We keep hearing from small electronics and assembly shops that buy from our catalogue: they put two different glues on the same little parts, by hand, and it's slow and messy. I want a benchtop dispensing robot that carries both glues at once and doses them in turn. Figure on 300 a year. It's a middle-priced product, so spend where accuracy needs it and nowhere else. We're a small machine builder. Modest tooling is fine, big moulds and casting dies aren't, and a fitter should be able to assemble it square without hand-fitting.

It needs 400 x 400 mm of travel in plan and 110 mm vertically, at 500 mm/s in plan and 250 mm/s up and down, reaching full speed in about 0.1 s. Allow 10 kg of work and jig, and 5 kg on the head. Repeatability should be 0.05 mm. Work up to 90 mm tall must pass under everything. Customers use standard 30 cc barrels, 25 mm outside, with an 11 mm collar and Luer needles. They'll want the needles anywhere from 100 to 220 mm apart, with each one's height trimmed by 2 mm either way. They have shop air at 0.4 to 0.7 MPa and a 220 V socket; stay within 350 W.

It should fit a bench space 800 x 800 mm and 750 mm high, including everything that moves. Cords don't count, and the air controls may stand beside it. Keep it under 55 kg with those, so two people can lift it. Operators aren't programmers, so they must be able to teach it at the bench. They'll lean a hand on the flat covers at deck height, say 200 N, and nothing may jam. Fingers stay out of the drives. The emergency stop mustn't depend on software, and the head mustn't drop when the power goes.

The designer's answer:

## What the work asks of the axes

Full speed in 0.1 s means 5 m/s² in plan and 2.5 m/s² vertically. With my estimates of the moving masses:

- Y, table and work: (2 + 10) kg x 5 = 60 N.
- X, head unit and payload: (3.7 + 1.8 + 5) kg x 5 = 53 N.
- Z, lifting: (1.8 + 5) kg x (9.81 + 2.5) = 84 N, about 90 N with guide friction. At rest it weighs 67 N.

The head's payload also hangs well in front of its guides, so the gantry must resist twisting as well as weight.

## What moves, and what drives it

| Choice | Taken | Alternative | Why it loses |
|---|---|---|---|
| Fore and aft | Table moves under a fixed gantry | Gantry moves over fixed work | Columns, beam and X drive add about 9.5 kg to the head's 10.5 kg: 20 x 5 = 100 N before friction, which is all that the motor gives |
| Drive | Toothed belt, 60 mm a turn | Screw of 10 mm lead | 500 mm/s needs 3,000 rpm, where a stepper has little torque left; the belt needs 500 rpm |
| Two glues | Both syringes on one vertical slide | A slide for each | A second motor with brake alone adds 1.5 kg to X, plus a rail, belt and driver |
| Deck-level cover | Strip with two ribs | Plain 4 mm strip | 200 N at mid-span would bend it about 18 mm |

## One belt drive, used three times

Each axis has a NEMA 23 stepper with 1.9 N m holding torque and a 20-tooth pulley of 9.55 mm pitch radius. I count on 0.95 N m at 500 rpm: 0.95 / 0.00955 = 100 N, against 60 N on Y and 53 N on X before friction. Z runs at half the speed, where 1.29 N m gives 135 N against 90 N. Its 1.5 N m power-off brake holds 157 N, 2.3 times the head's weight.

At 6,400 microsteps a turn, one step is 60 / 6,400 = 0.009 mm. There are no encoders. A slotted sensor homes each axis, and polyurethane buffers stand 3 mm beyond the software limits.

Y and X each run on two 12 mm rails, 60 mm apart, with four blocks. One rail bears on a milled shoulder and the other is aligned to it. Z has one 15 mm rail with two blocks, because the housing is only 84 mm wide and must also hold the belt.

The carriage length sets the beds: 400 travel + 100 carriage + two ends of 3 overrun, 12 buffer and 25 block = 580 mm for Y. X has 10 mm end blocks and comes to 550 mm.

## A table that runs under a leaning hand

The Y motor hangs from the bed into the base and ends 5 mm above the tray, with the deck 120 mm above the bench. The saddle must reach from the rails to the table round a closed cover. It is cranked under the cover's ribs and carries a cheek at each side.

The ribs make the cover stiff. With I = 18,000 mm⁴, 200 N bends it 200 x 580³ / (48 x 69,000 x 18,000) = 0.65 mm, and it has 1.5 mm over the saddle. They also close the side opening to 8 mm.

## Carrying a head that hangs forward

The needles are 165 mm in front of the X rail seats. 67 N there, plus the head unit's own overhang, makes about 12 N m. The two rails take this as 12 / 0.06 = 200 N, about 100 N a block, which is small against the static rating of about 3.9 kN usual for this guide size. The beam is a closed box, 96 x 80 mm overall, to resist the twist. It sits between two 28 x 90 mm columns bolted outside the base, which keeps the deck clear between them.

## Two needles that can be set

The crossbar has two slots. Each holder has a clamp screw and a guide screw, so it stays upright when pushed along. The needles stand 90 to 250 mm apart, and a knurled screw trims each by 3 mm either way.

The needle tips travel from 121 to 11 mm above the table. For work lying flat, the Z plate can be hung 34 or 68 mm lower. The controller's lower limit must then rise by more than 23 or 57 mm, or the needles run into the table.

## Pieces and processes

Ten extruded sections cover most of the long pieces. The side members alone use 2 x 0.58 x 300 = 348 m a year, and only seats, holes and cut-outs then need machining. Everything else that we make needs no die of its own.

| Pieces | Material | Process |
|---|---|---|
| Side members, planks, front panel, Y bed, columns, beam, Z housing, covers | Aluminium 6063-T6 | Extruded, sawn, drilled; rail and motor seats milled |
| Cross members | Aluminium 6061-T6 | Sawn bar, drilled |
| Carriages, cheeks, end blocks, Z caps and stop, Z plate, belt parts | Aluminium 6061-T6 | Milled |
| Crossbar, holders, rings | Aluminium 6061-T6, blue anodised | Milled |
| Table | Mild steel S235 | Milled, ground, nickel plated |
| Fixture | Phenolic laminate | Milled |
| Motor covers, panel caps | Aluminium 5052-H32 | Laser-cut; motor covers bent |
| Tray, rear panel | Steel DC01 | Laser-cut, coated |
| Flags, chain bracket, pendant's holder | Steel DC01 | Laser-cut, bent, zinc plated |
| Column caps, Y end plates | Stainless steel 304 | Laser-cut |
| Two circuit boards | FR4 | Assembled |

Motors, guides, belts, idlers, drivers, supply, air controllers and teach pendant are bought.

## Stop, cables and hoses

The stop button's closed contact feeds the brake, the power relay's coil and both glue triggers, and lets the step pulses pass. Pressing it ends the pulses and closes the brake at once. The relay cuts the drivers 0.2 s later. No software takes part. Y and X have no brake: at 500 mm/s the loaded table carries 12 x 0.5² / 2 = 1.5 J, and how far it runs on, and whether the buffers bear it, must be worked out before release.

The Z leads and both 4 mm air hoses run through a drag chain on the beam. The electrical leads then go down inside the left column, and the hoses behind it to the controllers.

## Building it square, and getting back in

Twenty-four 4 mm dowels locate frame, Y bed, columns, beam, Z housing, Z plate, crossbar and table, so the fitter bolts these up without measuring. On Y and X, running the carriage along sets the second rail before its screws are tightened, which takes no hand-fitting. The guide blocks' screws have 0.4 mm of play. With the blocks 65 mm apart, that alone could tilt Z by 110 x 0.4 / 65 = 0.7 mm over its travel. So each carriage has a milled shoulder, 3 mm high, and the fitter pushes the blocks on its shouldered rail against it. The crossbar's two screws, 31 mm apart with 0.5 mm of play, could set one needle 220 x 0.5 / 31 = 3.5 mm lower than the other. Its two dowels, 90 mm apart with 0.02 mm of play, leave 0.05 mm. The table's two dowels enter its right cheek, which lies flat against the saddle's edge. The order is base frame, Y stage, inner deck, panels and tray, then the beam as a pre-assembled unit between the columns, then Z and the head. The outer deck planks go in late. Three side screws release each one, and most of the electronics lie below with the robot still on its feet.

## Check against the brief

| Target | Verdict |
|---|---|
| Travel 400 x 400 x 110 mm | Met |
| 500 and 250 mm/s, in 0.1 s | Met by calculation; torque at speed to be tested |
| 10 kg on table, 5 kg on head | Drives and X guides met by calculation, and Y guides with 12 x 9.81 / 4 = 29 N a block; the single Z rail, and the crossbar's twist under 5 kg at wide needle spacings, to be tested |
| Repeatability 0.05 mm | To be tested |
| Work 90 mm tall | Met: 104 mm under the Z housing, with the Z plate in its highest place. That leaves 14 mm for jig and clearance, so tall work needs a thinner jig than the 18 mm fixture drawn |
| 30 cc barrels | Met: rings bored 25.2 and 11.2 mm |
| Needles 100 to 220 mm apart, trim 2 mm | Met: 90 to 250 mm, 3 mm |
| Air 0.4 to 0.7 MPa | Met by the bought controllers, rated 0.7 MPa; ratings of hoses, tee, caps and barrels are still to be confirmed with their makers |
| 220 V, 350 W | Met: at most 6.7 A x 24 V = 161 W drawn from the supply, and 20 W by the air controllers, which leaves 169 W for the supply's losses. Robot and controllers need three mains outlets, so a single socket needs a socket strip; neither that nor the robot's mains cord is in the model yet |
| 800 x 800 x 750 mm | Met: 707 mm swept width, 690 mm deep with the pendant's plug, about 670 mm high over the hoses |
| Under 55 kg | 47.5 kg estimated, controllers included; to be weighed |
| Teaching at the bench | Met by the pendant |
| 200 N lean at deck height | Met on the Y cover's centreline: 0.65 of 1.5 mm; a lean on its edge, which also twists it, to be tested. Met on the deck planks, which bend down, away from the saddle |
| Fingers out of the drives | To be tested on Y, with openings of 8 mm. Missed on X and Z: behind their 10 to 11 mm, ISO 13857 asks at least 80 mm, and the belts lie within 40. Ribbed covers and cranked carriages, as on Y, must narrow these slots; size and lost stiffness are to be worked out |
| Stop without software, no drop | Missed: the stop has one channel, and the firmware decides on the restart. The wiring and the brake provide for the rest; to be tested |
| Square without hand-fitting | Met in the way it goes together: frame, Y bed, columns, beam, Z housing, Z plate, crossbar and table set by dowels, the carriages by shoulders, one rail each on Y and X by its carriage; squareness to be tested |
| Middle price | Not costed |

Trade-offs I accept, except where I name a change:

- Both needles go down together, so the idle one needs free space below it.
- The field that both needles reach shrinks with their spacing: 292 mm wide at 108 mm apart.
- Lost steps go unseen until the next homing.
- The stop is a single channel without a safety relay, and restart is left to the firmware. One welded contact or firmware fault could hurt someone, so it needs a two-contact button and a safety relay with manual reset. Still to be worked out are contacts that bear the drivers' 6 A and their inrush, the 0.2 s delay, the check for welded contacts, and a place in the base.
- The X cover is a thin strip. About 6 N at its middle pushes it onto the carriage, and how far the new ribs will stiffen it is still open.
- On the deck, the pendant would stand in the way of the last part of X. So it has a holder on the right column's outer side, 75 mm behind the path of the needle holders. Someone can still forget to put it back there.
- With the holders spread wide, the air controllers must stand further from the base.

The model that follows has neither the safety relay with its button nor the ribbed covers and cranked carriages for X and Z. The stop and the slots hold up its release.

design.py (build123d, millimetres) builds the pieces and their assembly, and ends with product, the parts list, where each made piece names the folder of its shop programs. Part 1 of 4:

FILE: design.py
"""Benchtop dual-syringe glue dispensing robot, 400 x 400 x 110 mm, three belt-driven axes."""

import math
from functools import cache

from build123d import *


# ---- Screws
PITCH = {3: 0.5, 4: 0.7, 5: 0.8, 6: 1.0}
CLEAR = {3: 3.4, 4: 4.5, 5: 5.5, 6: 6.6, 8: 9}
CAP_HEAD = {3: (5.5, 2.5), 4: (7, 3), 5: (8.5, 4), 6: (10, 5)}  # ISO 4762: head, key
SMALL_KEY = {3: 2, 4: 2.5, 5: 3, 6: 4}  # ISO 7380 and ISO 10642
COUNTERBORE = {3: 6, 4: 8, 5: 9.5, 6: 11}
SUNK = {3: 3, 4: 4.5, 5: 5.2}  # usual depth of a counterbore
LEAD_IN, PRESS, SLIP = 0.5, 0.02, 0.02
DOWEL_D, DOWEL_IN, DOWEL_OUT = 4, 7, 5  # ISO 2338: pressed into one piece, a slip fit in the other
CLINCH_HOLE = {3: 4.2, 4: 5.4}  # self-clinching nuts and standoffs

# ---- Base: y = 0 is the deck's front edge, heights are from the bench
BASE_W, DECK_L, DECK, BASE_Z = 550, 580, 120, 17
SIDE_W, SIDE_WALL, SIDE_WEBS, SIDE_VOIDS = 25, 4, (38, 90), ((25, 32), (44, 78), (98, 107))  # walls and webs
INNER_W = BASE_W - 2 * SIDE_W
PLANK_W, INNER_PLANK_W, SEAM = 120, 79.6, 0.4
PLANK_H, PLANK_T, PLANK_LEG = 22, 5, 10
BANDS, BAND_GROOVES, BAND_PITCH = (-43, 0, 43), 10, 2.3
GROOVE_W, GROOVE_DEEP = 1.8, 0.25
CROSS_W, CROSS_H = 19.05, 31.75  # 3/4 x 1 1/4 inch bar
CROSS_TOP = DECK - PLANK_H
CROSS_Y = (CROSS_W / 2, DECK_L / 2, DECK_L - CROSS_W / 2)
CROSS_BOLTS_Z, CROSS_DOWEL_Z = (73, 91), 82
DECK_SCREWS_X, HATCH_SCREW_Z = (55, 125), 102.5
BED_SCREW_X, BED_DOWEL_X = 43.5, 12
PANEL_SCREWS_X, REAR_SCREWS_X, PANEL_SCREW_Z = (-210, -90, 90, 210), (-160, 0, 160), 91
CABLE_WAY_Z, WAY_D = 64, {"base": 16, "column": 20, "beam": 14, "hood": 12.7, "sensor": 9.5}

# ---- Front panel, as (y, z)
SLOPE_TOP, SLOPE_LOW = (-20, DECK), (-64, 85)
NOSE_Z, SKIRT_Y, SKIRT_Z = 48, -52, 15
PANEL_T, PANEL_LIP, LIP_LOW, FLANGE_Y = 3, 5, 85, -18  # a deep socket passes under the lip to the buttons' nuts
PANEL_OUTSIDE = [(0, DECK), SLOPE_TOP, SLOPE_LOW, (SLOPE_LOW[0], NOSE_Z), (SKIRT_Y, NOSE_Z), (SKIRT_Y, SKIRT_Z)]
PANEL_CAP_SCREWS = [(-4.5, 115.5), (-59.5, 52.5)]
BUTTONS_X = [4 + 49.5 * k for k in range(5)]  # dispense 1, dispense 2, reset, stop, start
STOP_X, STOP_HOLE, STOP_KEY_W, STOP_KEY_TOP = BUTTONS_X[3], 16.3, 1.8, 9.9  # IEC 60947-5-1, with its key recess
KEYPAD_AT, KEYPAD_SIZE, KEYPAD_T = (-173, 1), (106, 40), 0.8
DISPLAY_AT, DISPLAY_SIZE = (-30.5, 7), (30, 14, 7)
TAIL_AT = (20, -15)  # slot for the keypad's tail
KEY_BOARD, KEY_BOARD_HOLES = (104, 36), [(-45, -10), (-8, -10), (45, -10), (45, 7)]
ROCKER_AT, DSUB_AT = (194, 33), (-198, 30)
DSUB_PITCH, DSUB_SHELL, DSUB_CUTOUT = 25, (19.3, 10.7), (20, 11.4)  # IEC 60807-3, shell size E

# ---- Sheet gauges
THIN, SHEET, TRAY_T, BEND_R = 1.21, 1.52, 2.28, 1.6

# ---- Tray and rear panel
TRAY_Z, TRAY_FRONT = BASE_Z - TRAY_T, -48.5
TRAY_SIDE_Y, FLANGE_NUTS = (20, 200, 380, 560), [(x, -26) for x in (-130, 0, 130)]
TRAY_SCREWS = [(s * (BASE_W - SIDE_W) / 2, y) for s in (-1, 1) for y in TRAY_SIDE_Y] + FLANGE_NUTS
FEET = [(x, y) for x in (-241, 241) for y in (45, 525)]  # each reaches under a side member
TRAY_VENTS = [(x, 185) for x in range(-125, -54, 10)]
SUPPLY_AT, SUPPLY_HOLES = (180, 385), [(x, y) for x in (-25, 25) for y in (-75, 75)]
DRIVER_X, DRIVER_Y, DRIVER_HOLES = -195, {"Y": 200, "X": 325, "Z": 450}, [(0, -56), (0, 56)]
RELAY_AT, RELAY_HOLES = (161, 220), [(-24, 0), (24, 0)]
FUSES_AT, FUSE_HOLES, FUSE_WAYS = (150, 140), [(0, -35), (0, 35)], {"board": -21, "Y": -7, "X": 7, "Z": 21}
BOARD_AT, BOARD_SIZE, BOARD_T, STANDOFF_L = (-150, 80), (160, 110), 1.6, 8
BOARD_HOLES = [(x, y) for x in (-75, 0, 75) for y in (-50, 50)]
SOCKETS = {"keypad": (-62, -47), "front port": (-47, -47), "button 1": (-34, -47), "button 2": (-23, -47), "button 3": (-12, -47),
           "button 5": (12, -47), "stop": (23, -47), "Y driver": (-62, 47), "X driver": (-46, 47), "Z driver": (-30, 47),
           "X sensor": (-14, 47), "Z sensor": (13, 47), "Y sensor": (27, 47), "rear port": (43, 47), "fan": (58, 47), "power": (72, 35),
           "trigger 1": (72, 20), "trigger 2": (72, 5), "coil": (72, -9), "rail": (72, -23), "brake": (72, -35)}
PH_PITCH, VH_PITCH = 2, 3.96  # JST PH and VH
KEY_SOCKETS = {"tail": (TAIL_AT[0], -3), "link": (28, 9)}
EARTH_STUD_AT, FRONT_STUD_AT, REAR_STUD_AT, EARTH_SCREW_X, PANEL_EARTH_AT = (150, 525), (175, 65), (142, 50), 110, (150, 105)
PRY_SLOTS = [(x, DECK - PLANK_T - 2) for x in (-218, 218)]  # a screwdriver lifts the outer planks through these
CLIP_BORE, CLIP_T = {"mains": 5.3, "hose": 8.4}, 1
CLIP_REACH = {use: bore / 2 + CLIP_T + 4.5 for use, bore in CLIP_BORE.items()}
MAINS_CLIPS, HOSE_CLIPS = [(130, 50), (430, 50)], [(11, 100), (11, 400)]
REAR_Z, INLET_X, FAN_X, REAR_DSUB_X, TRIGGERS_X = 42, 190, 98, -58, (-130, -100)
INLET_PITCH, FAN_PITCH = 40, 32  # IEC 60320 C14 flange; 40 mm fan

# ---- Belt stages. Each has its own frame: x along the travel, y across
FLOOR, BACK, TROUGH, SEAT_OUT, LAND = -16, -22, 20, 37, 1
RAIL_Y, RAIL_L, RAIL_W, RAIL_H, RAIL_SUNK, BLOCK_THREAD = 30, 520, 12, 8, 4.5, 3.5  # MGN12
RAIL_SCREWS = range(-250, 251, 50)  # every second hole
BLOCK_TOP, PLATE_TOP, COVER_UNDER, ARM_TOP = 13, 21, 22, 29
BLOCK_X = 32.5
BLOCKS = [(x, y) for y in (-RAIL_Y, RAIL_Y) for x in (-BLOCK_X, BLOCK_X)]
BLOCK_HOLES = [(x, y) for x in (-7.5, 7.5) for y in (-10, 10)]  # MGN12C
BLOCK_W, Z_BLOCK_W, STEP_X, STEP_W, STEP_H = 27, 32, (20.5, 44), 4, 3  # the carriages' shoulders lie on both sides of the belt's anchor
TRAVEL, Z_TRAVEL, OVERRUN, CARRIAGE_L = 400, 110, 3, 100
BUFFER_L, BUFFER_Z = 12, 17
END_X = TRAVEL / 2 + OVERRUN + CARRIAGE_L / 2 + BUFFER_L
MOTOR_X, MOTOR_SIDE, MOTOR_FLANGE, SHAFT_D, SHAFT_L = 240, 57, 5, 8, 24
MOTOR_L, LEAD_FROM_BACK, BRAKE_D, BRAKE_L = 76, 6, 54, 38
MOTOR_HOLES = [(a * 47.14 / 2, b * 47.14 / 2) for a in (-1, 1) for b in (-1, 1)]  # NEMA 23
PILOT_D, PILOT_BORE = 38.1, 38.2  # NEMA 23
TEETH, BELT_PITCH, BELT_W, BELT_Z = 20, 3, 15, -2  # HTD 3M, 60 mm a turn
PITCH_R = TEETH * BELT_PITCH / (2 * math.pi)
PULLEY_R, BELT_BACK, BELT_TIP = 9.17, 10.4, 8
GAP_D, GAP_R, RELIEF_D, RELIEF_R = 1.85, 8.85, 3.175, 10.2  # a tooth gap, and the relief that takes the corners off the teeth
PULLEY_FLANGE, HUB_Z, SET_SCREW_Z = 23, -19, -13.5
WAIST = (BELT_Z - 8, BELT_Z + 8)
IDLER_D, IDLER_FLANGE, IDLER_ENDS = 20, 25, (BELT_Z - 9, BELT_Z + 9)
IDLER_Y = BELT_TIP - IDLER_D / 2  # keeps the clamped run parallel to the rails
AXLE_D, IDLER_HUB_D, IDLER_HUB_L, FORK_GAP, FORK_LEAD_IN = 5, 8.5, 18.8, 19, 0.8
FORK_BACK, FORK_ARM, FORK_SCREWS = -24, 4.5, [(-18, -12.5), (-18, 12.5)]
TENSION_Z, TENSION_GRIP = 3, 5.5  # the tension screw lies high enough for a key to pass over the front panel
ANCHOR_T, ANCHOR_L, CLAMP_X, CLAMP_T = 6, 38, 9, 5
ANCHOR_SCREWS = [(x, BELT_BACK + ANCHOR_T / 2) for x in (-3, 15)]
CLAMP_ROOT, CLAMP_GROOVE_W, CLAMP_GROOVES = BELT_TIP - 0.1, 2, [BELT_PITCH * (k - 2.5) for k in range(6)]
CLAMP_SCREWS_Z = (BELT_Z - 9.5, BELT_Z + 9.5)
CLAMP_SCREW_SUNK = 4.2  # the screws reach through the whole clamp
SENSOR_Y, SENSOR_HOLES, SENSOR_SOCKET = -2.6, [(-10, 0), (10, 0)], (17.5, 0, 4.75)
FLAG_X, FLAG_HOLES = -5, [(-4.5, -8.5), (4.5, -8.5)]
SENSOR_X = FLAG_X - TRAVEL / 2
SENSOR_WAY = (SENSOR_X + 34, SENSOR_Y)


def centres(teeth):
    """Distance from pulley to idler for a belt of so many teeth."""
    return round((teeth * BELT_PITCH - math.pi * (2 * PITCH_R - IDLER_Y)) / 2, 1)


BELT_TEETH, Z_BELT_TEETH = 340, 158
IDLER_X = MOTOR_X - centres(BELT_TEETH)

# ---- Y unit and work
TABLE_Y = 122
Y_COVER_W, Y_COVER_TOP = 120, 30
Y_COVER_T, Y_COVER_RIB, Y_SLOT, Y_ROOM, BED_HALF = 4, (50.5, 54.5), 8, 1.5, 49.7
Y_COVER_SCREWS, Y_PLATE_SCREWS = [(-56, 26), (56, 26)], [(-44.5, 7), (44.5, 7)]
SADDLE_ARM, SADDLE_Z = (61, 73), (4, 32)
SADDLE_W, SADDLE_LEG_Y, CHEEK_SCREWS = 125, 44, [(x, (BLOCK_TOP + PLATE_TOP) / 2) for x in (-26, 26)]
TABLE_W, TABLE_T = 148, 10
TABLE_SCREWS = [(x, y) for x in (-38, 38) for y in (-67.75, 67.75)]
TABLE_DOWELS = [(-20, -67.75), (20, -67.75)]  # over the right cheek
TABLE_ROW_X, TABLE_HOLES, TABLE_HOLE_PITCH = -23, 10, 11.6
FIXTURE, FIXTURE_X, FIXTURE_PIN_L = (36, 118, 18), 6, 24
FIXTURE_PINS = {3: (5, -52), 4: (5, 52)}  # by diameter
POCKET, POCKET_X, NEST_PLAY, DOSING_GAP = (26, 7.5, 4), -2, 0.2, 0.3
POCKETS_Y = [11.8 * (3.5 - k) for k in range(8)]  # from left to right
FILLED = (4, 5, 7)

# ---- Gantry
COLUMN_W, COLUMN_D, COLUMN_FRONT, COLUMN_TOP = 28, 90, 465, 453
COLUMN_WALL = 6
COLUMN_Y = COLUMN_FRONT + COLUMN_D / 2
COLUMN_BOLTS = [(y, z) for y in (-30, 30) for z in SIDE_WEBS]
COLUMN_DOWELS, BEAM_DOWELS = list(zip((-18, 18), SIDE_WEBS)), [(y, -17.5) for y in (-33, 33)]
COLUMN_SCREW_X, COLUMN_CAP_Y = 20, 42
BEAM_H, BEAM_BACK, BEAM_WALL, LIP_TOP = 96, -68, 5, 12
BEAM_Z, BEAM_SEAT_Y = COLUMN_TOP - BEAM_H / 2, COLUMN_FRONT + COVER_UNDER
BEAM_BOLTS = [(y, z) for y in (-40.5, 40.5) for z in (-12, -56)]
BEAM_WINDOW, BEAM_WAY = (188, 271, 30), (-252, -42)
HOOD_X, HOOD_HALF, HOOD_H = (186, 272), 33, 35  # X motor cover
HOOD_SCREWS = [(x, y) for x in (198, 245) for y in (-41.5, 41.5)]
STRIP_W, STRIP_T, X_COVER_L, COVER_SCREW_Y = 78, 4, 602, 19.5
CARRIAGE_ARM = (43.5, 53.5)
CHAIN_LINKS, CHAIN_PITCH, CHAIN_H, CHAIN_W, CHAIN_TURN = 32, 22, 18, 28, 32
CHAIN_Y, CHAIN_FIXED_X, CHAIN_MOVING_X, CHAIN_RISE = 540, -207, -185, 85
CHAIN_HOLES, CHAIN_FOOT = [(-15, -5), (-15, 5)], 3

# ---- Z unit
HEAD_X, Z_MID, Z_SEAT_Y = -191, 411, BEAM_SEAT_Y - ARM_TOP + BACK
HOUSING_L, HOUSING_W, Z_CAP_T, Z_HOOD_BACK, Z_HOOD_LOW = 274, 84, 8, -84, 54
Z_END = HOUSING_L / 2
Z_SEAT, Z_RAIL_Y, Z_RAIL_X, Z_RAIL_L, Z_RAIL_W, Z_RAIL_H, Z_BLOCK_THREAD = -3, 22, -11, 230, 15, 10, 4  # MGN15
Z_RAIL_SCREWS = range(-100, 101, 40)
Z_BLOCKS = [(-30, Z_RAIL_Y), (30, Z_RAIL_Y)]
Z_BLOCK_HOLES = [(x, y) for x in (-10, 10) for y in (-12.5, 12.5)]  # MGN15C
Z_BELT_Y, Z_MOTOR_X, Z_FLAG_X = -11, 95, -10
Z_SENSOR_WAY = (60.5, Z_BELT_Y + SENSOR_Y)
KEY_WAYS = [(BEAM_Z - Z_MID + y, -x) for x, y in ANCHOR_SCREWS]  # for the key that frees the X belt
Z_IDLER_X = Z_MOTOR_X - centres(Z_BELT_TEETH)
SLIDE_X, SLIDE_L, SLIDE_WAY = 41, 106, 80
HOUSING_DOWELS = [(BEAM_Z - Z_MID + s * sum(CARRIAGE_ARM) / 2, 0) for s in (-1, 1)]
HOUSING_SCREWS = [(x, y) for x, _ in HOUSING_DOWELS for y in (-25.5, 34.25)]
Z_CAP_SCREWS = [(-36.5, -13), (22, -13)]
Z_STOP_X, Z_STOP_SCREWS, Z_BUFFER_Y = SLIDE_X + SLIDE_L / 2 + OVERRUN + BUFFER_L, [(6, 23.5), (17, 14.5)], 13.5
Z_HOOD_SCREWS, Z_HOOD_CAP_SCREW = [(62, -19), (95, -19)], (Z_END + Z_CAP_T / 2, -60)
BRACKET_Y, BRACKET_SCREWS_Y, GROMMET_AT = (-21, 19), (-14, 12), (128, 30)
LEDGE_Y, HOOD_WINDOW = -30.2, MOTOR_SIDE + 2

# ---- Head: heights from the crossbar's slots
BAR_Z, BAR_L, BAR_T, BAR_EDGES, BAR_SLOT = 369, 302, 6, (-17, 13), (24, 143)
PLATE_W, PLATE_T, PLATE_EDGES = 110, 8, (-17, 179)
PLATE_SCREW_X, PLATE_SCREWS_Z = 47, [62 + 34 * k for k in range(4)]
PLATE_DOWELS_Z = [(a + b) / 2 for a, b in zip(PLATE_SCREWS_Z, PLATE_SCREWS_Z[1:])]
BAR_SCREW_X, PLATE_HOLES_Z = 15.5, (-12, 0, 14, 33, 46)
BAR_DOWELS = [(-45, -10), (45, -10)]
PLATE_BACK = Z_SEAT_Y - ARM_TOP
BAR_BACK = PLATE_BACK - PLATE_T
REACH = 71  # from the crossbar's face to the needles
NEEDLE_Y, NEEDLES_X = BAR_BACK - BAR_T - REACH, (-55.5, 52.5)
HOLDER_W, HOLDER_FLANGE, HOLDER_TOP, HOLDER_LOW, HOLDER_SCREW_X = 34, 42, 21, -36, 16
GUIDE_D, GUIDE_L, GUIDE_THREAD, GUIDE_HEAD = 5, 3, 6, (7, 2.5)
BAR_SLOT_W, BAR_WEB, BAR_RECESS_W = 5.3, 2.9, 7.4  # the guide screw's head runs in a recess behind the slot
SPINE = (16.1, 21)  # the slide's plate, behind the barrel's axis
SHOULDER_D, SHOULDER_L, SHOULDER_THREAD = 4, 5, 4  # the screws that it slides on
TONGUE_W, TONGUE_BACK, TONGUE_TOP, ROOF, LIFT = 14, 39, 8, 16, 3
ADJUSTER_Y, THUMB_AT, GIB_AT, SLIDE_SCREWS = 32, (33, -13), (35.5, 1), [(-12, -22), (12, -22)]
UPPER_RING, LOWER_RING, LOWER_RING_W, COLLAR_LEAD_IN = (11, 21), (-60, -52), 22, 1.2
UPPER_RING_SCREW_X, LOWER_RING_SCREW_X = 12.5, 6
BARREL_D, BARREL_BORE, COLLAR_D, BARREL_TOP, BARREL_LOW = 25, 22.5, 11, 56, -47  # 30 cc, Luer lock
O_RING_Z, STEM_TOP, BARB_TOP, NEEDLE_TIP = 46, 80, 87, -86
GLUE_LEVELS, CAP_TURNS = (30, 4), (-50, 0)

# ---- Air controllers and pendant
CONTROLLER, CONTROLLERS_X, CONTROLLER_Y = (54, 140, 218), (-372, -311), 324
GAUGE_Z, TIMER_Z, OUTLET_AT, OUTLET_L = 185, 73, (12, 146), 11
PENDANT_H, PENDANT_W, PENDANT_T, PENDANT_Y, PENDANT_Z = 240, 98, 26, 550, 140  # in its holder, with its lead behind the column
REST_PLAY, REST_LIP, REST_TAB, REST_LOW, REST_SCREWS = 1, 12, (-45, 3), -28, [(-35, -20), (-15, -20)]  # the lip ends below the keys

BASE_UP = (Align.CENTER, Align.CENTER, Align.MIN)
BASE_DOWN = (Align.CENTER, Align.CENTER, Align.MAX)


# ---- Features
def on(face, level, spots):
    """Places on a flat face that looks toward +X, -Y and so on; spots give the other two coordinates."""
    k = "XYZ".index(face[1])
    out = tuple(int(face[0] + "1") * (i == k) for i in range(3))
    return [Plane((*p[:k], level, *p[k:]), x_dir=(0, 1, 0) if k == 0 else (1, 0, 0), z_dir=out).location for p in spots]


def about(centre, spots):
    return [(centre[0] + a, centre[1] + b) for a, b in spots]


def both(half):
    """An outline and its mirror image in the first coordinate."""
    return half + [(-a, b) for a, b in reversed(half)]


def block(xs, ys, zs, mode=Mode.ADD):
    with Locations((sum(xs) / 2, sum(ys) / 2, sum(zs) / 2)):
        Box(abs(xs[1] - xs[0]), abs(ys[1] - ys[0]), abs(zs[1] - zs[0]), mode=mode)


def span(width):
    return (-width / 2, width / 2)


def disc(d, z0, z1, mode=Mode.ADD):
    with Locations((0, 0, z0)):
        Cylinder(d / 2, z1 - z0, align=BASE_UP, mode=mode)


def outline(points, mode=Mode.ADD):
    area = sum(a[0] * b[1] - b[0] * a[1] for a, b in zip(points, points[1:] + points[:1]))
    Polygon(*(points if area > 0 else points[::-1]), align=None, mode=mode)


def prism(axis, ends, points, voids=(), mode=Mode.ADD):
    """A section in the other two coordinates, extruded along the axis."""
    plane = {"X": Plane.YZ.offset(ends[0]), "Y": Plane.XZ.offset(-ends[1]), "Z": Plane.XY.offset(ends[0])}[axis]
    with BuildSketch(plane) as section:
        outline(points)
        for void in voids:
            outline(void, Mode.SUBTRACT)
    extrude(section.sketch, amount=ends[1] - ends[0], dir=plane.z_dir, mode=mode)


def turned(points, mode=Mode.ADD):
    """A profile of (radius, z), revolved about z."""
    with BuildSketch(Plane.XZ) as profile:
        outline(points)
    revolve(profile.sketch.faces(), Axis.Z, mode=mode)


def pad(plane, spots, size, radius, height, mode=Mode.ADD):
    """Rounded rectangles raised from a plane, or sunk into it."""
    with BuildSketch(plane) as shape:
        with Locations(*spots):
            if radius >= min(size) / 2:
                SlotOverall(max(size), min(size), rotation=0 if size[0] > size[1] else 90)
            else:
                RectangleRounded(*size, radius)
    extrude(shape.sketch, amount=height, dir=plane.z_dir, mode=mode)


def pocket(plane, spots, size, radius, depth):
    pad(plane, spots, size, radius, -depth, Mode.SUBTRACT)


def hexagon(flats, z0, z1, mode=Mode.ADD):
    with BuildSketch(Plane.XY.offset(z0)) as shape:
        RegularPolygon(flats / 2, 6, major_radius=False)
    extrude(shape.sketch, amount=z1 - z0, mode=mode)


def folded(plane, length, middle, t):
    """A bent strip along the line of its middle."""
    with BuildSketch(plane) as section:
        with BuildLine():
            FilletPolyline(*middle, radius=BEND_R + t / 2)
        trace(line_width=t)
    extrude(section.sketch, amount=length, dir=plane.z_dir)


def drilled(places, d, depth):
    with Locations(*places):
        Cylinder(d / 2, depth, align=BASE_DOWN, mode=Mode.SUBTRACT)


def countersunk(places, d, mouth):
    with Locations(*places):
        Cone(d / 2, mouth / 2, (mouth - d) / 2, align=BASE_DOWN, mode=Mode.SUBTRACT)


def bored(places, d, depth, lead_in=LEAD_IN):
    """A fitting bore with its lead-in."""
    drilled(places, d, depth)
    countersunk(places, d, d + 2 * lead_in)


def dowel_seats(places, depth=DOWEL_IN + 1):
    bored(places, DOWEL_D - PRESS, depth)


def dowel_holes(places, depth=DOWEL_OUT + 0.7):
    bored(places, DOWEL_D + SLIP, depth)


def counterbored(places, m, depth, sunk=None):
    drilled(places, CLEAR[m], depth)
    drilled(places, COUNTERBORE[m], sunk or SUNK[m])


def tapped_through(places, m, depth):
    drilled(places, m, depth)


def tapped(places, m, depth):
    """A blind thread, drilled three pitches deeper."""
    core, end = (m - PITCH[m]) / 2, depth + 3 * PITCH[m]
    with BuildPart(mode=Mode.PRIVATE) as hole:
        turned([(0, 0), (m / 2, 0), (m / 2, -depth), (core, -depth), (core, -end), (0, -end - core * math.tan(math.radians(31)))])
    with Locations(*places):
        add(hole.part, mode=Mode.SUBTRACT)


def grooves(middles, top):
    """Vee grooves along a profile's top, from right to left."""
    return [p for x in sorted(middles, reverse=True) for p in ((x + GROOVE_W / 2, top), (x, top - GROOVE_DEEP), (x - GROOVE_W / 2, top))]


def banded(bands, top):
    return grooves([b + BAND_PITCH * (k - (BAND_GROOVES - 1) / 2) for b in bands for k in range(BAND_GROOVES)], top)


def oblong(a0, a1, b0, b1):
    return [(a0, b0), (a1, b0), (a1, b1), (a0, b1)]


# ---- Extruded sections: outline and voids
def side_section():
    mid = SIDE_W / 2
    slot = [(mid + a, DECK - b) for a, b in both([(4, 0), (4, 3), (7, 3), (7, 9)])]
    voids = [oblong(SIDE_WALL, SIDE_W - SIDE_WALL, *z) for z in SIDE_VOIDS]
    return [(0, BASE_Z), (SIDE_W, BASE_Z), (SIDE_W, DECK), *slot, (0, DECK)], voids


def plank_section(width):
    """The narrow plank is the outer part of the wide one's pattern."""
    half, under = width / 2, PLANK_H - PLANK_T
    legs = [(half - PLANK_LEG, under), (half - PLANK_LEG, 0), (half, 0), (half, PLANK_H - 0.6), (half - 0.6, PLANK_H)]
    if width == PLANK_W:
        legs = [(PLANK_LEG / 2, 0), (PLANK_LEG / 2, under)] + legs
    bands = [b - (PLANK_W - width) / 2 for b in BANDS]
    return legs + banded([b for b in bands if b > -half], PLANK_H) + both(legs)[len(legs):], []


def panel_section():
    nose, skirt = SLOPE_LOW[0] + PANEL_T, SKIRT_Y + PANEL_T
    slope = math.atan2(SLOPE_TOP[1] - SLOPE_LOW[1], SLOPE_TOP[0] - SLOPE_LOW[0])
    flange = [(skirt, SKIRT_Z), *oblong(skirt, FLANGE_Y, BASE_Z, BASE_Z + PANEL_T)]
    step = [(skirt, NOSE_Z + PANEL_T), (-56, NOSE_Z + PANEL_T), (-56, 56), (nose, 56)]
    roof = [(nose, SLOPE_LOW[1] - PANEL_T * math.tan(math.pi / 4 - slope / 2)), (SLOPE_TOP[0] + PANEL_T * math.tan(slope / 2), DECK - PANEL_T)]
    lip = [(-8, DECK - PANEL_T), (-8, 112), (-PANEL_LIP, 110), (-PANEL_LIP, LIP_LOW), (0, LIP_LOW)]
    return PANEL_OUTSIDE + flange + step + roof + lip, []


def bed_section():
    return both([(BED_HALF, BACK), (BED_HALF, FLOOR), (SEAT_OUT, FLOOR), (SEAT_OUT, LAND), (TROUGH, LAND), (TROUGH, FLOOR)]), []


def y_cover_section():
    """Its two ribs carry a leaning hand, and leave a slot over the deck that no finger enters."""
    half, (inner, outer), under, boss = Y_COVER_W / 2, Y_COVER_RIB, Y_COVER_TOP - Y_COVER_T, PLATE_TOP + Y_ROOM
    edge = [(inner, under), (inner, Y_SLOT), (outer, Y_SLOT), (outer, boss), (half, boss), (half, Y_COVER_TOP)]
    return edge + banded(BANDS, Y_COVER_TOP) + both(edge)[len(edge):], []


def column_section():
    half = COLUMN_D / 2
    lines = [p for y in (-32, 32) for p in ((0, y - 1.5), (1, y - 1), (1, y + 1), (0, y + 1.5))]
    points = [(0, -half), (COLUMN_W, -half), *[(COLUMN_W - x, y) for x, y in lines], (COLUMN_W, half), (0, half), *lines[::-1]]
    return points, [oblong(COLUMN_WALL, COLUMN_W - 4, COLUMN_WALL - half, half - COLUMN_WALL)]


def beam_section():
    half = BEAM_H / 2
    points = [(half, BEAM_BACK), (half, LIP_TOP), (half - 3.5, LIP_TOP), (half - 3.5, -3), (SEAT_OUT, -3), (SEAT_OUT, LAND), (TROUGH, LAND), (TROUGH, FLOOR)]
    return both(points), [both([(34, BEAM_BACK + BEAM_WALL), (34, -50), (half - BEAM_WALL, -50), (half - BEAM_WALL, BACK)])]


def strip_section():
    edge = [(STRIP_W / 2, 0), (STRIP_W / 2, 2), (STRIP_W / 2 - 6, STRIP_T)]
    return edge + grooves([4 * (k - 2.5) for k in range(6)], STRIP_T) + both(edge)[len(edge):], []


def housing_section():
    half, seat = HOUSING_W / 2, Z_RAIL_Y + Z_RAIL_W / 2
    right = [(half, BACK), (half, LIP_TOP), (half - 3, LIP_TOP), (half - 3, FLOOR), (seat, FLOOR), (seat, Z_SEAT + LAND)]
    trough = [(Z_BELT_Y + TROUGH, Z_SEAT + LAND), (Z_BELT_Y + TROUGH, FLOOR), (LEDGE_Y, FLOOR), (LEDGE_Y, Z_SEAT)]
    return right + trough + [(3 - half, Z_SEAT), (3 - half, LIP_TOP), (-half, LIP_TOP), (-half, BACK)], []


# ---- Base
SLOPE = Plane((0, (SLOPE_TOP[0] + SLOPE_LOW[0]) / 2, (SLOPE_TOP[1] + SLOPE_LOW[1]) / 2), x_dir=(1, 0, 0),
              z_dir=(0, SLOPE_LOW[1] - SLOPE_TOP[1], SLOPE_TOP[0] - SLOPE_LOW[0]))
DSUB_HOLES = [(-DSUB_PITCH / 2, 0), (DSUB_PITCH / 2, 0)]
INLET_HOLES = [(-INLET_PITCH / 2, 0), (INLET_PITCH / 2, 0)]
FAN_HOLES = [(a, b) for a in span(FAN_PITCH) for b in span(FAN_PITCH)]
HATCH_SCREWS = [(y, HATCH_SCREW_Z) for y in CROSS_Y]
REAR_SCREWS = [(x, PANEL_SCREW_Z) for x in REAR_SCREWS_X] + [(x, SIDE_WEBS[0]) for x in span(BASE_W - SIDE_W)]


@cache
def side_member():
    with BuildPart() as p:
        prism("Y", (0, DECK_L), *side_section())
        counterbored(on("+X", SIDE_W, [(y, z) for y in CROSS_Y for z in CROSS_BOLTS_Z]), 6, SIDE_W, SIDE_W - SIDE_WALL)
        dowel_holes(on("-X", 0, [(y, CROSS_DOWEL_Z) for y in CROSS_Y]))
        tapped(on("+X", SIDE_W, about((COLUMN_Y, 0), COLUMN_BOLTS)), 6, 16)
        dowel_seats(on("+X", SIDE_W, about((COLUMN_Y, 0), COLUMN_DOWELS)))
        drilled(on("+X", SIDE_W, HATCH_SCREWS), CLEAR[4], SIDE_W)
        tapped_through(on("-Z", BASE_Z, [(SIDE_W / 2, y) for y in TRAY_SIDE_Y]), 4, 8)
        tapped(on("+Y", DECK_L, [(SIDE_W / 2, SIDE_WEBS[0])]), 4, 10)
    return p.part


def make_right_side_member():
    member = side_member()
    with BuildPart() as p:
        add(member)
        tapped_through(on("-X", 0, MAINS_CLIPS), 4, SIDE_WALL)
    return p.part


def make_left_side_member():
    member = side_member()
    with BuildPart() as p:
        add(member)
        drilled(on("+X", SIDE_W, [(COLUMN_Y, CABLE_WAY_Z)]), WAY_D["base"], SIDE_W)
        mirror(about=Plane.YZ, mode=Mode.REPLACE)
    return p.part


def make_cross_member():
    """One pattern of holes serves at the front, in the middle and at the rear."""
    row = PANEL_SCREW_Z - CROSS_TOP
    with BuildPart() as p:
        Box(INNER_W, CROSS_W, CROSS_H, align=BASE_DOWN)
        for face, x in zip(("-X", "+X"), span(INNER_W)):
            tapped(on(face, x, [(0, z - CROSS_TOP) for z in CROSS_BOLTS_Z]), 6, 14)
            dowel_seats(on(face, x, [(0, CROSS_DOWEL_Z - CROSS_TOP)]))
        dowel_seats(on("+Z", 0, [(BED_DOWEL_X, 0)]))
        drilled(on("+Z", 0, [(s * x, 0) for s in (-1, 1) for x in DECK_SCREWS_X]), CLEAR[5], CROSS_H)
        tapped(on("+Z", 0, [(-BED_SCREW_X, 0), (BED_SCREW_X, 0)]), 5, 12)
        drilled(on("+Y", CROSS_W / 2, [(x, row) for x in PANEL_SCREWS_X]), CLEAR[4], CROSS_W)
        tapped(on("+Y", CROSS_W / 2, [(x, row) for x in REAR_SCREWS_X]), 4, 10)
        tapped(on("-Y", -CROSS_W / 2, [(EARTH_SCREW_X, row)]), 4, 11)
    return p.part


OUTER_PLANK_X = (INNER_W - PLANK_W) / 2
INNER_PLANK_X = INNER_W / 2 - PLANK_W - SEAM - INNER_PLANK_W / 2
PLANK_L = DECK_L - 2 * SEAM


def make_outer_plank():
    """The hatch over the electrics: it lies on the cross members, and three screws draw it against the side member."""
    with BuildPart() as p:
        prism("Y", span(PLANK_L), *plank_section(PLANK_W))
        tapped_through(on("+X", PLANK_W / 2, about((-DECK_L / 2, -CROSS_TOP), HATCH_SCREWS)), 4, PLANK_LEG)
    return p.part


def make_inner_plank():
    with BuildPart() as p:
        prism("Y", span(PLANK_L), *plank_section(INNER_PLANK_W))
        tapped(on("-Z", 0, [(x - INNER_PLANK_X, y - DECK_L / 2) for x in DECK_SCREWS_X for y in CROSS_Y]), 5, 10)
    return p.part


def make_front_panel():
    skirt = Plane.XZ.offset(-SKIRT_Y)
    with BuildPart() as p:
        prism("X", span(BASE_W), *panel_section())
        for x in BUTTONS_X:
            drilled([SLOPE.location * Pos(x, 0)], STOP_HOLE if x == STOP_X else 19.5, PANEL_T)
        pocket(SLOPE, [(STOP_X, STOP_KEY_TOP / 2)], (STOP_KEY_W, STOP_KEY_TOP), STOP_KEY_W / 2, PANEL_T)
        pocket(SLOPE, about(KEYPAD_AT, [DISPLAY_AT]), (DISPLAY_SIZE[0] + 2, DISPLAY_SIZE[1] + 2), 2, PANEL_T)
        pocket(SLOPE, about(KEYPAD_AT, [TAIL_AT]), (24, 4), 2, PANEL_T)
        drilled([SLOPE.location * Pos(*spot) for spot in about(KEYPAD_AT, KEY_BOARD_HOLES)], CLINCH_HOLE[3], PANEL_T)
        pocket(skirt, [ROCKER_AT], (28, 22), 2, PANEL_T)  # KCD4
        pocket(skirt, [DSUB_AT], DSUB_CUTOUT, 2, PANEL_T)
        tapped_through(on("-Y", SKIRT_Y, about(DSUB_AT, DSUB_HOLES)), 3, PANEL_T)
        tapped_through(on("+Y", 0, [(x, PANEL_SCREW_Z) for x in PANEL_SCREWS_X] + [PANEL_EARTH_AT]), 4, PANEL_LIP)
        drilled(on("-Z", BASE_Z, FLANGE_NUTS), CLINCH_HOLE[4], PANEL_T)
        for face, x in zip(("-X", "+X"), span(BASE_W)):
            tapped(on(face, x, PANEL_CAP_SCREWS), 3, 8)
    return p.part


def make_panel_cap():
    with BuildPart() as p:
        prism("X", (0, SHEET), PANEL_OUTSIDE + [(0, SKIRT_Z)])
        fillet(p.edges().filter_by(Axis.X), 1)
        drilled(on("+X", SHEET, PANEL_CAP_SCREWS), CLEAR[3], SHEET)
    return p.part


UNIT_SCREWS = [s for y in DRIVER_Y.values() for s in about((DRIVER_X, y), DRIVER_HOLES)] + about(RELAY_AT, RELAY_HOLES) + about(FUSES_AT, FUSE_HOLES)


def make_tray():
    with BuildPart() as p:
        pad(Plane.XY, [(0, (DECK_L + TRAY_FRONT) / 2)], (BASE_W, DECK_L - TRAY_FRONT), 2, TRAY_T)
        drilled(on("+Z", TRAY_T, TRAY_SCREWS + about(SUPPLY_AT, SUPPLY_HOLES)), CLEAR[4], TRAY_T)
        drilled(on("+Z", TRAY_T, FEET), CLEAR[8], TRAY_T)
        drilled(on("+Z", TRAY_T, about(BOARD_AT, BOARD_HOLES)), CLINCH_HOLE[3], TRAY_T)
        drilled(on("+Z", TRAY_T, [EARTH_STUD_AT, FRONT_STUD_AT]), 4, TRAY_T)  # self-clinching studs
        drilled(on("+Z", TRAY_T, UNIT_SCREWS), CLINCH_HOLE[4], TRAY_T)
        pocket(Plane.XY.offset(TRAY_T), TRAY_VENTS, (4, 50), 2, TRAY_T)
    return p.part


REAR_NUTS = about((INLET_X, REAR_Z), INLET_HOLES) + about((REAR_DSUB_X, REAR_Z), DSUB_HOLES)


def make_rear_panel():
    with BuildPart() as p:
        pad(Plane.XZ, [(0, (DECK + SKIRT_Z) / 2)], (BASE_W, DECK - SKIRT_Z), 1.5, -SHEET)
        drilled(on("-Y", 0, REAR_SCREWS), CLEAR[4], SHEET)
        pocket(Plane.XZ, [(INLET_X, REAR_Z)], (28.4, 32.4), 2, SHEET)
        pocket(Plane.XZ, [(REAR_DSUB_X, REAR_Z)], DSUB_CUTOUT, 2, SHEET)
        for x, length in ((-13, 22), (-6.5, 34), (0, 36), (6.5, 34), (13, 22)):
            pocket(Plane.XZ, [(FAN_X + x, REAR_Z)], (4, length), 2, SHEET)
        pocket(Plane.XZ, PRY_SLOTS, (12, 4), 2, SHEET)
        drilled(on("-Y", 0, [(x, REAR_Z) for x in TRIGGERS_X]), 12.4, SHEET)
        drilled(on("-Y", 0, REAR_NUTS), 3.2, SHEET)
        drilled(on("-Y", 0, [REAR_STUD_AT]), 4, SHEET)  # self-clinching stud
        drilled(on("-Y", 0, about((FAN_X, REAR_Z), FAN_HOLES)), CLEAR[4], SHEET)
    return p.part


def circuit_board(size, holes):
    with BuildPart() as p:
        Box(*size, BOARD_T, align=BASE_UP)
        drilled(on("+Z", BOARD_T, holes), 3.2, BOARD_T)
    return p.part


def make_motion_board():
    return circuit_board(BOARD_SIZE, BOARD_HOLES)


def make_keypad_board():
    return circuit_board(KEY_BOARD, KEY_BOARD_HOLES)


# ---- Pieces that the three stages share
def drive_holes(motor_x, idler_x, sensor_x, belt_y):
    """Motor seat, and the threads for the idler fork and the home sensor."""
    bored(on("-Z", BACK, [(motor_x, belt_y)]), PILOT_BORE, FLOOR - BACK)
    tapped(on("-Z", BACK, about((motor_x, belt_y), MOTOR_HOLES)), 4, 9)
    tapped_through(on("+Z", FLOOR, about((idler_x, belt_y + IDLER_Y), FORK_SCREWS)), 4, FLOOR - BACK)
    tapped_through(on("+Z", FLOOR, about((sensor_x, belt_y + SENSOR_Y), SENSOR_HOLES)), 3, FLOOR - BACK)


SHOULDERS = (-RAIL_Y + RAIL_W / 2 + 0.5, RAIL_Y - RAIL_W / 2)  # the second rail bears on its shoulder, the first is aligned to it


def twin_rail_seats(length):
    for shoulder in SHOULDERS:
        block(span(length), (shoulder, math.copysign(SEAT_OUT, shoulder)), (0, LAND), Mode.SUBTRACT)
    for s in (-1, 1):
        block((s * RAIL_L / 2, s * length / 2), (-SEAT_OUT, SEAT_OUT), (0, LAND), Mode.SUBTRACT)
    tapped(on("+Z", 0, [(x, y) for x in RAIL_SCREWS for y in (-RAIL_Y, RAIL_Y)]), 3, 7)
    tapped(on("+Z", 0, [(x, y) for x in span(END_X + length / 2) for y in (-RAIL_Y, RAIL_Y)]), 4, 10)
    drive_holes(MOTOR_X, IDLER_X, SENSOR_X, 0)
    drilled(on("+Z", FLOOR, [SENSOR_WAY]), WAY_D["sensor"], FLOOR - BACK)


FORK_TOP = FLOOR + FORK_GAP + 2 * FORK_ARM


def make_idler_fork():
    """The pin slips through the upper arm and the idler, and is pressed into the foot until it is flush below."""
    foot = FLOOR + FORK_ARM
    with BuildPart() as p:
        pad(Plane.XY.offset(FLOOR), [(FORK_BACK + 16, 0)], (32, 33), 2, FORK_ARM)
        block((FORK_BACK, 8), (-8, 8), (foot, FORK_TOP))
        block((FORK_BACK + 10, 8), (-8, 8), (foot, FORK_TOP - FORK_ARM), Mode.SUBTRACT)
        prism("Y", span(33), [(8 - FORK_LEAD_IN, foot), (8, foot - FORK_LEAD_IN), (8, foot + FORK_GAP + FORK_LEAD_IN), (8 - FORK_LEAD_IN, foot + FORK_GAP)], mode=Mode.SUBTRACT)
        bored(on("+Z", FORK_TOP, [(0, 0)]), AXLE_D + SLIP, FORK_ARM)
        drilled(on("+Z", foot, [(0, 0)]), AXLE_D - PRESS, FORK_ARM)  # ISO 2338 pin
        pocket(Plane.XY.offset(foot), about((0.5, 0), FORK_SCREWS), (9.5, CLEAR[4]), CLEAR[4] / 2, FORK_ARM)
        tapped_through(on("-X", FORK_BACK, [(0, TENSION_Z)]), 4, 10)
    return p.part


def make_belt_anchor():
    back = BELT_BACK + ANCHOR_T
    with BuildPart() as p:
        block(span(ANCHOR_L), (BELT_BACK, back), (FLOOR + 0.5, BLOCK_TOP))
        counterbored(on("+Y", back, [(x, z) for x in (-CLAMP_X, CLAMP_X) for z in CLAMP_SCREWS_Z]), 3, ANCHOR_T, CLAMP_SCREW_SUNK)
        tapped(on("+Z", BLOCK_TOP, ANCHOR_SCREWS), 3, 7)
    return p.part


def make_belt_clamp():
    with BuildPart() as p:
        block(span(2 * CLAMP_X - 2), (PULLEY_R - CLAMP_T, PULLEY_R), (BELT_Z - 13, BELT_Z + 13))
        with Locations(*[(x, 0) for x in CLAMP_GROOVES]):
            block(span(CLAMP_GROOVE_W), (CLAMP_ROOT, PULLEY_R), (BELT_Z - 13, BELT_Z + 13), Mode.SUBTRACT)
        tapped_through(on("+Y", PULLEY_R, [(0, z) for z in CLAMP_SCREWS_Z]), 3, CLAMP_T)
    return p.part


FLAG_LINE, FLAG_W = [(-13.5, BLOCK_TOP - THIN / 2), (0, BLOCK_TOP - THIN / 2), (0, -8)], 18


def make_flag():
    with BuildPart() as p:
        folded(Plane.YZ.offset(-FLAG_W / 2), FLAG_W, FLAG_LINE, THIN)
        drilled(on("+Z", BLOCK_TOP, FLAG_HOLES), CLEAR[3], THIN)
    return p.part


def end_block(thick):
    """Closes the trough; x = 0 is the face that carries the buffer."""
    block((-thick, 0), (-SEAT_OUT, SEAT_OUT), (0, PLATE_TOP))
    block((-thick, 0), span(2 * TROUGH - 0.6), (FLOOR + 0.5, 0))
    counterbored(on("+Z", PLATE_TOP, [(-thick / 2, -RAIL_Y), (-thick / 2, RAIL_Y)]), 4, PLATE_TOP)
    counterbored(on("-X", -thick, [(IDLER_Y, TENSION_Z)]), 4, thick, thick - TENSION_GRIP)


Y_END_T, X_END_T = DECK_L / 2 - END_X, BASE_W / 2 - END_X


def make_y_end_block():
    """Its corners stand back, and leave 27 mm to the saddle at the end of its travel."""
    with BuildPart() as p:
        prism("Z", (0, PLATE_TOP), [(x, y) for y, x in both([(49.5, -Y_END_T), (49.5, -12), (SEAT_OUT, 0)])])
        end_block(Y_END_T)
        tapped(on("+X", 0, [(0, BUFFER_Z)]), 3, 8)
        tapped(on("-X", -Y_END_T, Y_PLATE_SCREWS), 4, 10)
    return p.part


def make_x_end_block():
    with BuildPart() as p:
        end_block(X_END_T)
        tapped_through(on("+X", 0, [(0, BUFFER_Z)]), 3, X_END_T)
    return p.part


def block_shoulder(side):
    """The blocks on the shouldered rail are pushed against it, which sets the carriage square."""
    for s in (-1, 1):
        block((s * STEP_X[0], s * STEP_X[1]), (side - STEP_W, side), (BLOCK_TOP - STEP_H, BLOCK_TOP))


def carriage_holes(blocks, pattern, belt_y, flag_x):
    thick = PLATE_TOP - BLOCK_TOP
    spots = [s for b in blocks for s in about(b, pattern)] + about((0, belt_y), ANCHOR_SCREWS)
    counterbored(on("+Z", PLATE_TOP, spots), 3, thick)
    tapped_through(on("+Z", PLATE_TOP, about((flag_x, belt_y + SENSOR_Y), FLAG_HOLES)), 3, thick)


# ---- Y unit
def make_y_bed():
    with BuildPart() as p:
        prism("X", span(DECK_L), *bed_section())
        twin_rail_seats(DECK_L)
        drilled(on("+Z", FLOOR, [(y - DECK_L / 2, s * BED_SCREW_X) for y in CROSS_Y for s in (-1, 1)]), CLEAR[5], FLOOR - BACK)
        dowel_holes(on("-Z", BACK, [(y - DECK_L / 2, -BED_DOWEL_X) for y in CROSS_Y[::2]]), FLOOR - BACK)
    return p.part


TABLE_SCREW_SUNK = 8


def make_y_saddle():
    """Cranked at both sides, to pass under the cover's ribs."""
    inner, outer, floor = Y_COVER_RIB[0] - Y_ROOM, Y_COVER_RIB[1] + Y_ROOM, Y_SLOT - Y_ROOM
    with BuildPart() as p:
        prism("X", span(CARRIAGE_L), both([(SADDLE_LEG_Y, BLOCK_TOP), (SADDLE_LEG_Y, Y_ROOM), (SADDLE_W / 2, Y_ROOM), (SADDLE_W / 2, PLATE_TOP),
                                           (outer, PLATE_TOP), (outer, floor), (inner, floor), (inner, PLATE_TOP)]))
        carriage_holes(BLOCKS, BLOCK_HOLES, 0, FLAG_X)
        block_shoulder(RAIL_Y - BLOCK_W / 2)
        for face, y in zip(("-Y", "+Y"), span(SADDLE_W)):
            tapped_through(on(face, y, CHEEK_SCREWS), 4, SADDLE_W / 2 - outer)
    return p.part


def make_saddle_cheek():
    """Sits on the saddle's edge, and is screwed to it from the side; the table lifts off with both cheeks."""
    with BuildPart() as p:
        block(span(CARRIAGE_L), SADDLE_ARM, SADDLE_Z)
        block(span(CARRIAGE_L), span(SADDLE_W), (SADDLE_Z[0], PLATE_TOP), Mode.SUBTRACT)
        counterbored(on("+Y", SADDLE_ARM[1], CHEEK_SCREWS), 4, SADDLE_ARM[1] - SADDLE_ARM[0])
        counterbored(on("-Z", SADDLE_Z[0], [(x, y) for x, y in TABLE_SCREWS if y > 0]), 4, SADDLE_Z[1] - SADDLE_Z[0], TABLE_SCREW_SUNK)
        dowel_holes(on("+Z", SADDLE_Z[1], [(x, -y) for x, y in TABLE_DOWELS]))
    return p.part


def make_y_cover():
    with BuildPart() as p:
        prism("X", span(DECK_L), *y_cover_section())
        for face, x in zip(("-X", "+X"), span(DECK_L)):
            tapped(on(face, x, Y_COVER_SCREWS), 3, 8)
    return p.part


def make_y_end_plate():
    with BuildPart() as p:
        pad(Plane.YZ, [(0, Y_COVER_TOP / 2)], (Y_COVER_W, Y_COVER_TOP), 1, -SHEET)
        drilled(on("+X", 0, Y_COVER_SCREWS), CLEAR[3], SHEET)
        drilled(on("+X", 0, Y_PLATE_SCREWS), CLEAR[4], SHEET)
    return p.part


def make_table():
    row = [(TABLE_ROW_X, TABLE_HOLE_PITCH * (k - (TABLE_HOLES - 1) / 2)) for k in range(TABLE_HOLES)]
    with BuildPart() as p:
        Box(CARRIAGE_L, TABLE_W, TABLE_T, align=BASE_UP)
        tapped_through(on("+Z", TABLE_T, row), 4, TABLE_T)
        for d, spot in FIXTURE_PINS.items():
            bored(on("+Z", TABLE_T, about((FIXTURE_X, 0), [spot])), d + 0.1, TABLE_T)
        tapped(on("-Z", 0, TABLE_SCREWS), 4, 6.1)
        dowel_seats(on("-Z", 0, TABLE_DOWELS))
    return p.part


def make_fixture():
    """Its two pins drop into the table; they differ in size, so that it goes on one way only."""
    with BuildPart() as p:
        pad(Plane.XY, [(0, 0)], FIXTURE[:2], 1.5, FIXTURE[2])
        pocket(Plane.XY.offset(FIXTURE[2]), [(POCKET_X, y) for y in POCKETS_Y], POCKET[:2], 1.75, POCKET[2])
        for d, spot in FIXTURE_PINS.items():
            bored(on("+Z", FIXTURE[2], [spot]), d - 0.03, FIXTURE[2])  # ISO 2338 pins, pressed
    return p.part


# ---- Gantry
COLUMN_BEAM_BOLTS, COLUMN_BEAM_DOWELS = ([(BEAM_SEAT_Y - COLUMN_Y - z, BEAM_Z + y) for y, z in spots] for spots in (BEAM_BOLTS, BEAM_DOWELS))
COLUMN_CAP_SCREWS = [(COLUMN_SCREW_X, -COLUMN_CAP_Y), (COLUMN_SCREW_X, COLUMN_CAP_Y)]
BEAM_CABLES_Y = 529

@cache
def plain_column():
    with BuildPart() as p:
        prism("Z", (BASE_Z, COLUMN_TOP), *column_section())
        counterbored(on("+X", COLUMN_W, COLUMN_BOLTS + COLUMN_BEAM_BOLTS), 6, COLUMN_W, COLUMN_W - COLUMN_WALL)
        dowel_holes(on("-X", 0, COLUMN_DOWELS + COLUMN_BEAM_DOWELS), COLUMN_WALL)
        tapped_through(on("-Y", -COLUMN_D / 2, [(COLUMN_SCREW_X, BEAM_Z + s * COVER_SCREW_Y) for s in (-1, 1)]), 4, COLUMN_WALL)
        tapped(on("+Z", COLUMN_TOP, COLUMN_CAP_SCREWS), 3, 8)
    return p.part


def make_right_column():
    plain = plain_column()
    with BuildPart() as p:
        add(plain)
        tapped_through(on("+X", COLUMN_W, about((PENDANT_Y - COLUMN_Y, PENDANT_Z), REST_SCREWS)), 4, COLUMN_WALL)
    return p.part


def make_left_column():
    right = plain_column()
    with BuildPart() as p:
        add(right)
        drilled(on("-X", 0, [(0, CABLE_WAY_Z), (BEAM_CABLES_Y - COLUMN_Y, BEAM_Z)]), WAY_D["column"], COLUMN_WALL)
        drilled(on("+X", COLUMN_W, [(BEAM_SEAT_Y - COLUMN_Y - TENSION_Z, BEAM_Z + IDLER_Y)]), COUNTERBORE[4], COLUMN_W)  # way to the X tension screw
        tapped_through(on("+Y", COLUMN_D / 2, HOSE_CLIPS), 4, COLUMN_WALL)
        mirror(about=Plane.YZ, mode=Mode.REPLACE)
    return p.part


def make_column_cap():
    with BuildPart() as p:
        pad(Plane.XY, [(COLUMN_W / 2, 0)], (COLUMN_W, COLUMN_D + 2), 1.5, SHEET)
        drilled(on("+Z", SHEET, COLUMN_CAP_SCREWS), CLEAR[3], SHEET)
    return p.part


def make_pendant_holder():
    """A bent tray with open corners; x = 0 is the column's face, and z = 0 the tray's floor."""
    mid, back, setback = SHEET / 2, 5, 3
    lip, end = PENDANT_T + REST_PLAY + mid, PENDANT_W / 2 + REST_PLAY + mid
    with BuildPart() as p:
        folded(Plane.XZ.offset(-REST_TAB[1]), REST_TAB[1] - REST_TAB[0], [(mid, REST_LOW), (mid, -mid), (lip / 2, -mid)], SHEET)
        folded(Plane.XZ.offset(setback - end), 2 * (end - setback), [(back, -mid), (lip, -mid), (lip, REST_LIP)], SHEET)
        folded(Plane.YZ.offset(back), lip - setback - back, both([(end, REST_LIP), (end, -mid)]), SHEET)
        drilled(on("+X", SHEET, REST_SCREWS), CLEAR[4], SHEET)
    return p.part


def make_beam():
    x0, x1, half = BEAM_WINDOW
    with BuildPart() as p:
        prism("X", span(BASE_W), *beam_section())
        twin_rail_seats(BASE_W)
        pad(Plane.XY.offset(BEAM_BACK), [((x0 + x1) / 2, 0)], (x1 - x0, 2 * half), 6, BEAM_WALL, Mode.SUBTRACT)
        tapped(on("-Z", BEAM_BACK, HOOD_SCREWS), 3, 8)
        for face, x in zip(("-X", "+X"), span(BASE_W)):
            tapped(on(face, x, BEAM_BOLTS), 6, 16)
            dowel_seats(on(face, x, BEAM_DOWELS))
        tapped_through(on("+Y", BEAM_H / 2, about((CHAIN_FIXED_X, BEAM_SEAT_Y - CHAIN_Y), CHAIN_HOLES)), 3, 14)
        drilled(on("+Y", BEAM_H / 2, [BEAM_WAY]), WAY_D["beam"], BEAM_WALL)
    return p.part


def make_x_carriage():
    with BuildPart() as p:
        block(span(CARRIAGE_L), (-CARRIAGE_ARM[1], CARRIAGE_ARM[1]), (BLOCK_TOP, ARM_TOP))
        block(span(CARRIAGE_L), (-CARRIAGE_ARM[0], CARRIAGE_ARM[0]), (PLATE_TOP, ARM_TOP), Mode.SUBTRACT)
        carriage_holes(BLOCKS, BLOCK_HOLES, 0, FLAG_X)
        block_shoulder(RAIL_Y - BLOCK_W / 2)
        tapped_through(on("+Z", ARM_TOP, [(-y, x + Z_MID - BEAM_Z) for x, y in HOUSING_SCREWS]), 5, ARM_TOP - BLOCK_TOP)
        dowel_seats(on("+Z", ARM_TOP, [(-y, x + Z_MID - BEAM_Z) for x, y in HOUSING_DOWELS]))
    return p.part


def cover_strip(length, screw_x):
    with BuildPart() as p:
        prism("X", span(length), *strip_section())
        drilled(on("+Z", STRIP_T, cover_screws(screw_x)), CLEAR[4], STRIP_T)
    return p.part


def cover_screws(x):
    return [(a * x, b * COVER_SCREW_Y) for a in (-1, 1) for b in (-1, 1)]


X_COVER_SCREW, Z_COVER_SCREW = BASE_W / 2 + COLUMN_SCREW_X, Z_END + Z_CAP_T / 2


def make_x_cover():
    return cover_strip(X_COVER_L, X_COVER_SCREW)


HOOD_LINE = both([(BEAM_H / 2 - 1, -THIN / 2), (HOOD_HALF, -THIN / 2), (HOOD_HALF, -HOOD_H)])
HOOD_ENDS = [(HOOD_X[0], -0.5), (HOOD_X[0], -HOOD_H), (HOOD_X[1], -HOOD_H), (HOOD_X[1], -0.5)]
SETBACK = BEND_R + THIN / 2


def make_x_motor_cover():
    with BuildPart() as p:
        folded(Plane.YZ.offset(HOOD_X[0] + SETBACK), HOOD_X[1] - HOOD_X[0] - 2 * SETBACK, HOOD_LINE, THIN)
        folded(Plane.XZ.offset(SETBACK - HOOD_HALF), 2 * (HOOD_HALF - SETBACK), HOOD_ENDS, THIN)
        drilled(on("+Z", 0, HOOD_SCREWS), CLEAR[3] + 0.4, THIN)
    return p.part


# ---- Z unit
def make_z_housing():
    with BuildPart() as p:
        prism("X", span(HOUSING_L), *housing_section())
        block(span(HOUSING_L), (Z_RAIL_Y - Z_RAIL_W / 2, Z_RAIL_Y + Z_RAIL_W / 2), (Z_SEAT, 0), Mode.SUBTRACT)
        block((Z_RAIL_X + Z_RAIL_L / 2, Z_END), (0, Z_RAIL_Y), (Z_SEAT, 0), Mode.SUBTRACT)
        tapped(on("+Z", Z_SEAT, [(Z_RAIL_X + x, Z_RAIL_Y) for x in Z_RAIL_SCREWS]), 3, 8)
        tapped(on("+Z", Z_SEAT, about((Z_STOP_X, 0), Z_STOP_SCREWS)), 4, 10)
        drive_holes(Z_MOTOR_X, Z_IDLER_X, SLIDE_X + Z_FLAG_X, Z_BELT_Y)
        drilled(on("+Z", FLOOR, HOUSING_SCREWS), CLEAR[5], FLOOR - BACK)
        dowel_holes(on("-Z", BACK, HOUSING_DOWELS), FLOOR - BACK)
        drilled(on("+Z", FLOOR, KEY_WAYS), 4.2, FLOOR - BACK)
        drilled(on("+Z", FLOOR, [Z_SENSOR_WAY]), WAY_D["sensor"], FLOOR - BACK)
        for face, x in zip(("-X", "+X"), span(HOUSING_L)):
            tapped(on(face, x, Z_CAP_SCREWS), 4, 10)
        for face, y in zip(("-Y", "+Y"), span(HOUSING_W)):
            tapped(on(face, y, Z_HOOD_SCREWS), 3, 6)
    return p.part


def make_z_bottom_cap():
    with BuildPart() as p:
        pad(Plane.YZ, [(0, 0)], (HOUSING_W, COVER_UNDER - BACK), 1, -Z_CAP_T)
        counterbored(on("-X", -Z_CAP_T, Z_CAP_SCREWS + [(Z_BELT_Y + IDLER_Y, TENSION_Z)]), 4, Z_CAP_T)
        tapped_through(on("+X", 0, [(Z_BUFFER_Y - 3, BUFFER_Z)]), 3, Z_CAP_T)
        tapped(on("+Z", COVER_UNDER, [(-Z_CAP_T / 2, s * COVER_SCREW_Y) for s in (-1, 1)]), 4, 8)
    return p.part


def make_z_top_cap():
    mid = Z_CAP_T / 2
    with BuildPart() as p:
        pad(Plane.YZ, [(0, (COVER_UNDER + Z_HOOD_BACK) / 2)], (HOUSING_W, COVER_UNDER - Z_HOOD_BACK), 2, Z_CAP_T)
        counterbored(on("+X", Z_CAP_T, Z_CAP_SCREWS), 4, Z_CAP_T)
        tapped(on("+Z", COVER_UNDER, [(mid, s * COVER_SCREW_Y) for s in (-1, 1)]), 4, 8)
        tapped(on("-Z", Z_HOOD_BACK, [(mid, y) for y in BRACKET_SCREWS_Y]), 3, 7)
        for face, y in zip(("-Y", "+Y"), span(HOUSING_W)):
            tapped(on(face, y, [(mid, Z_HOOD_CAP_SCREW[1])]), 3, 6)
    return p.part


Z_STOP_SUNK = SUNK[4] - Z_SEAT
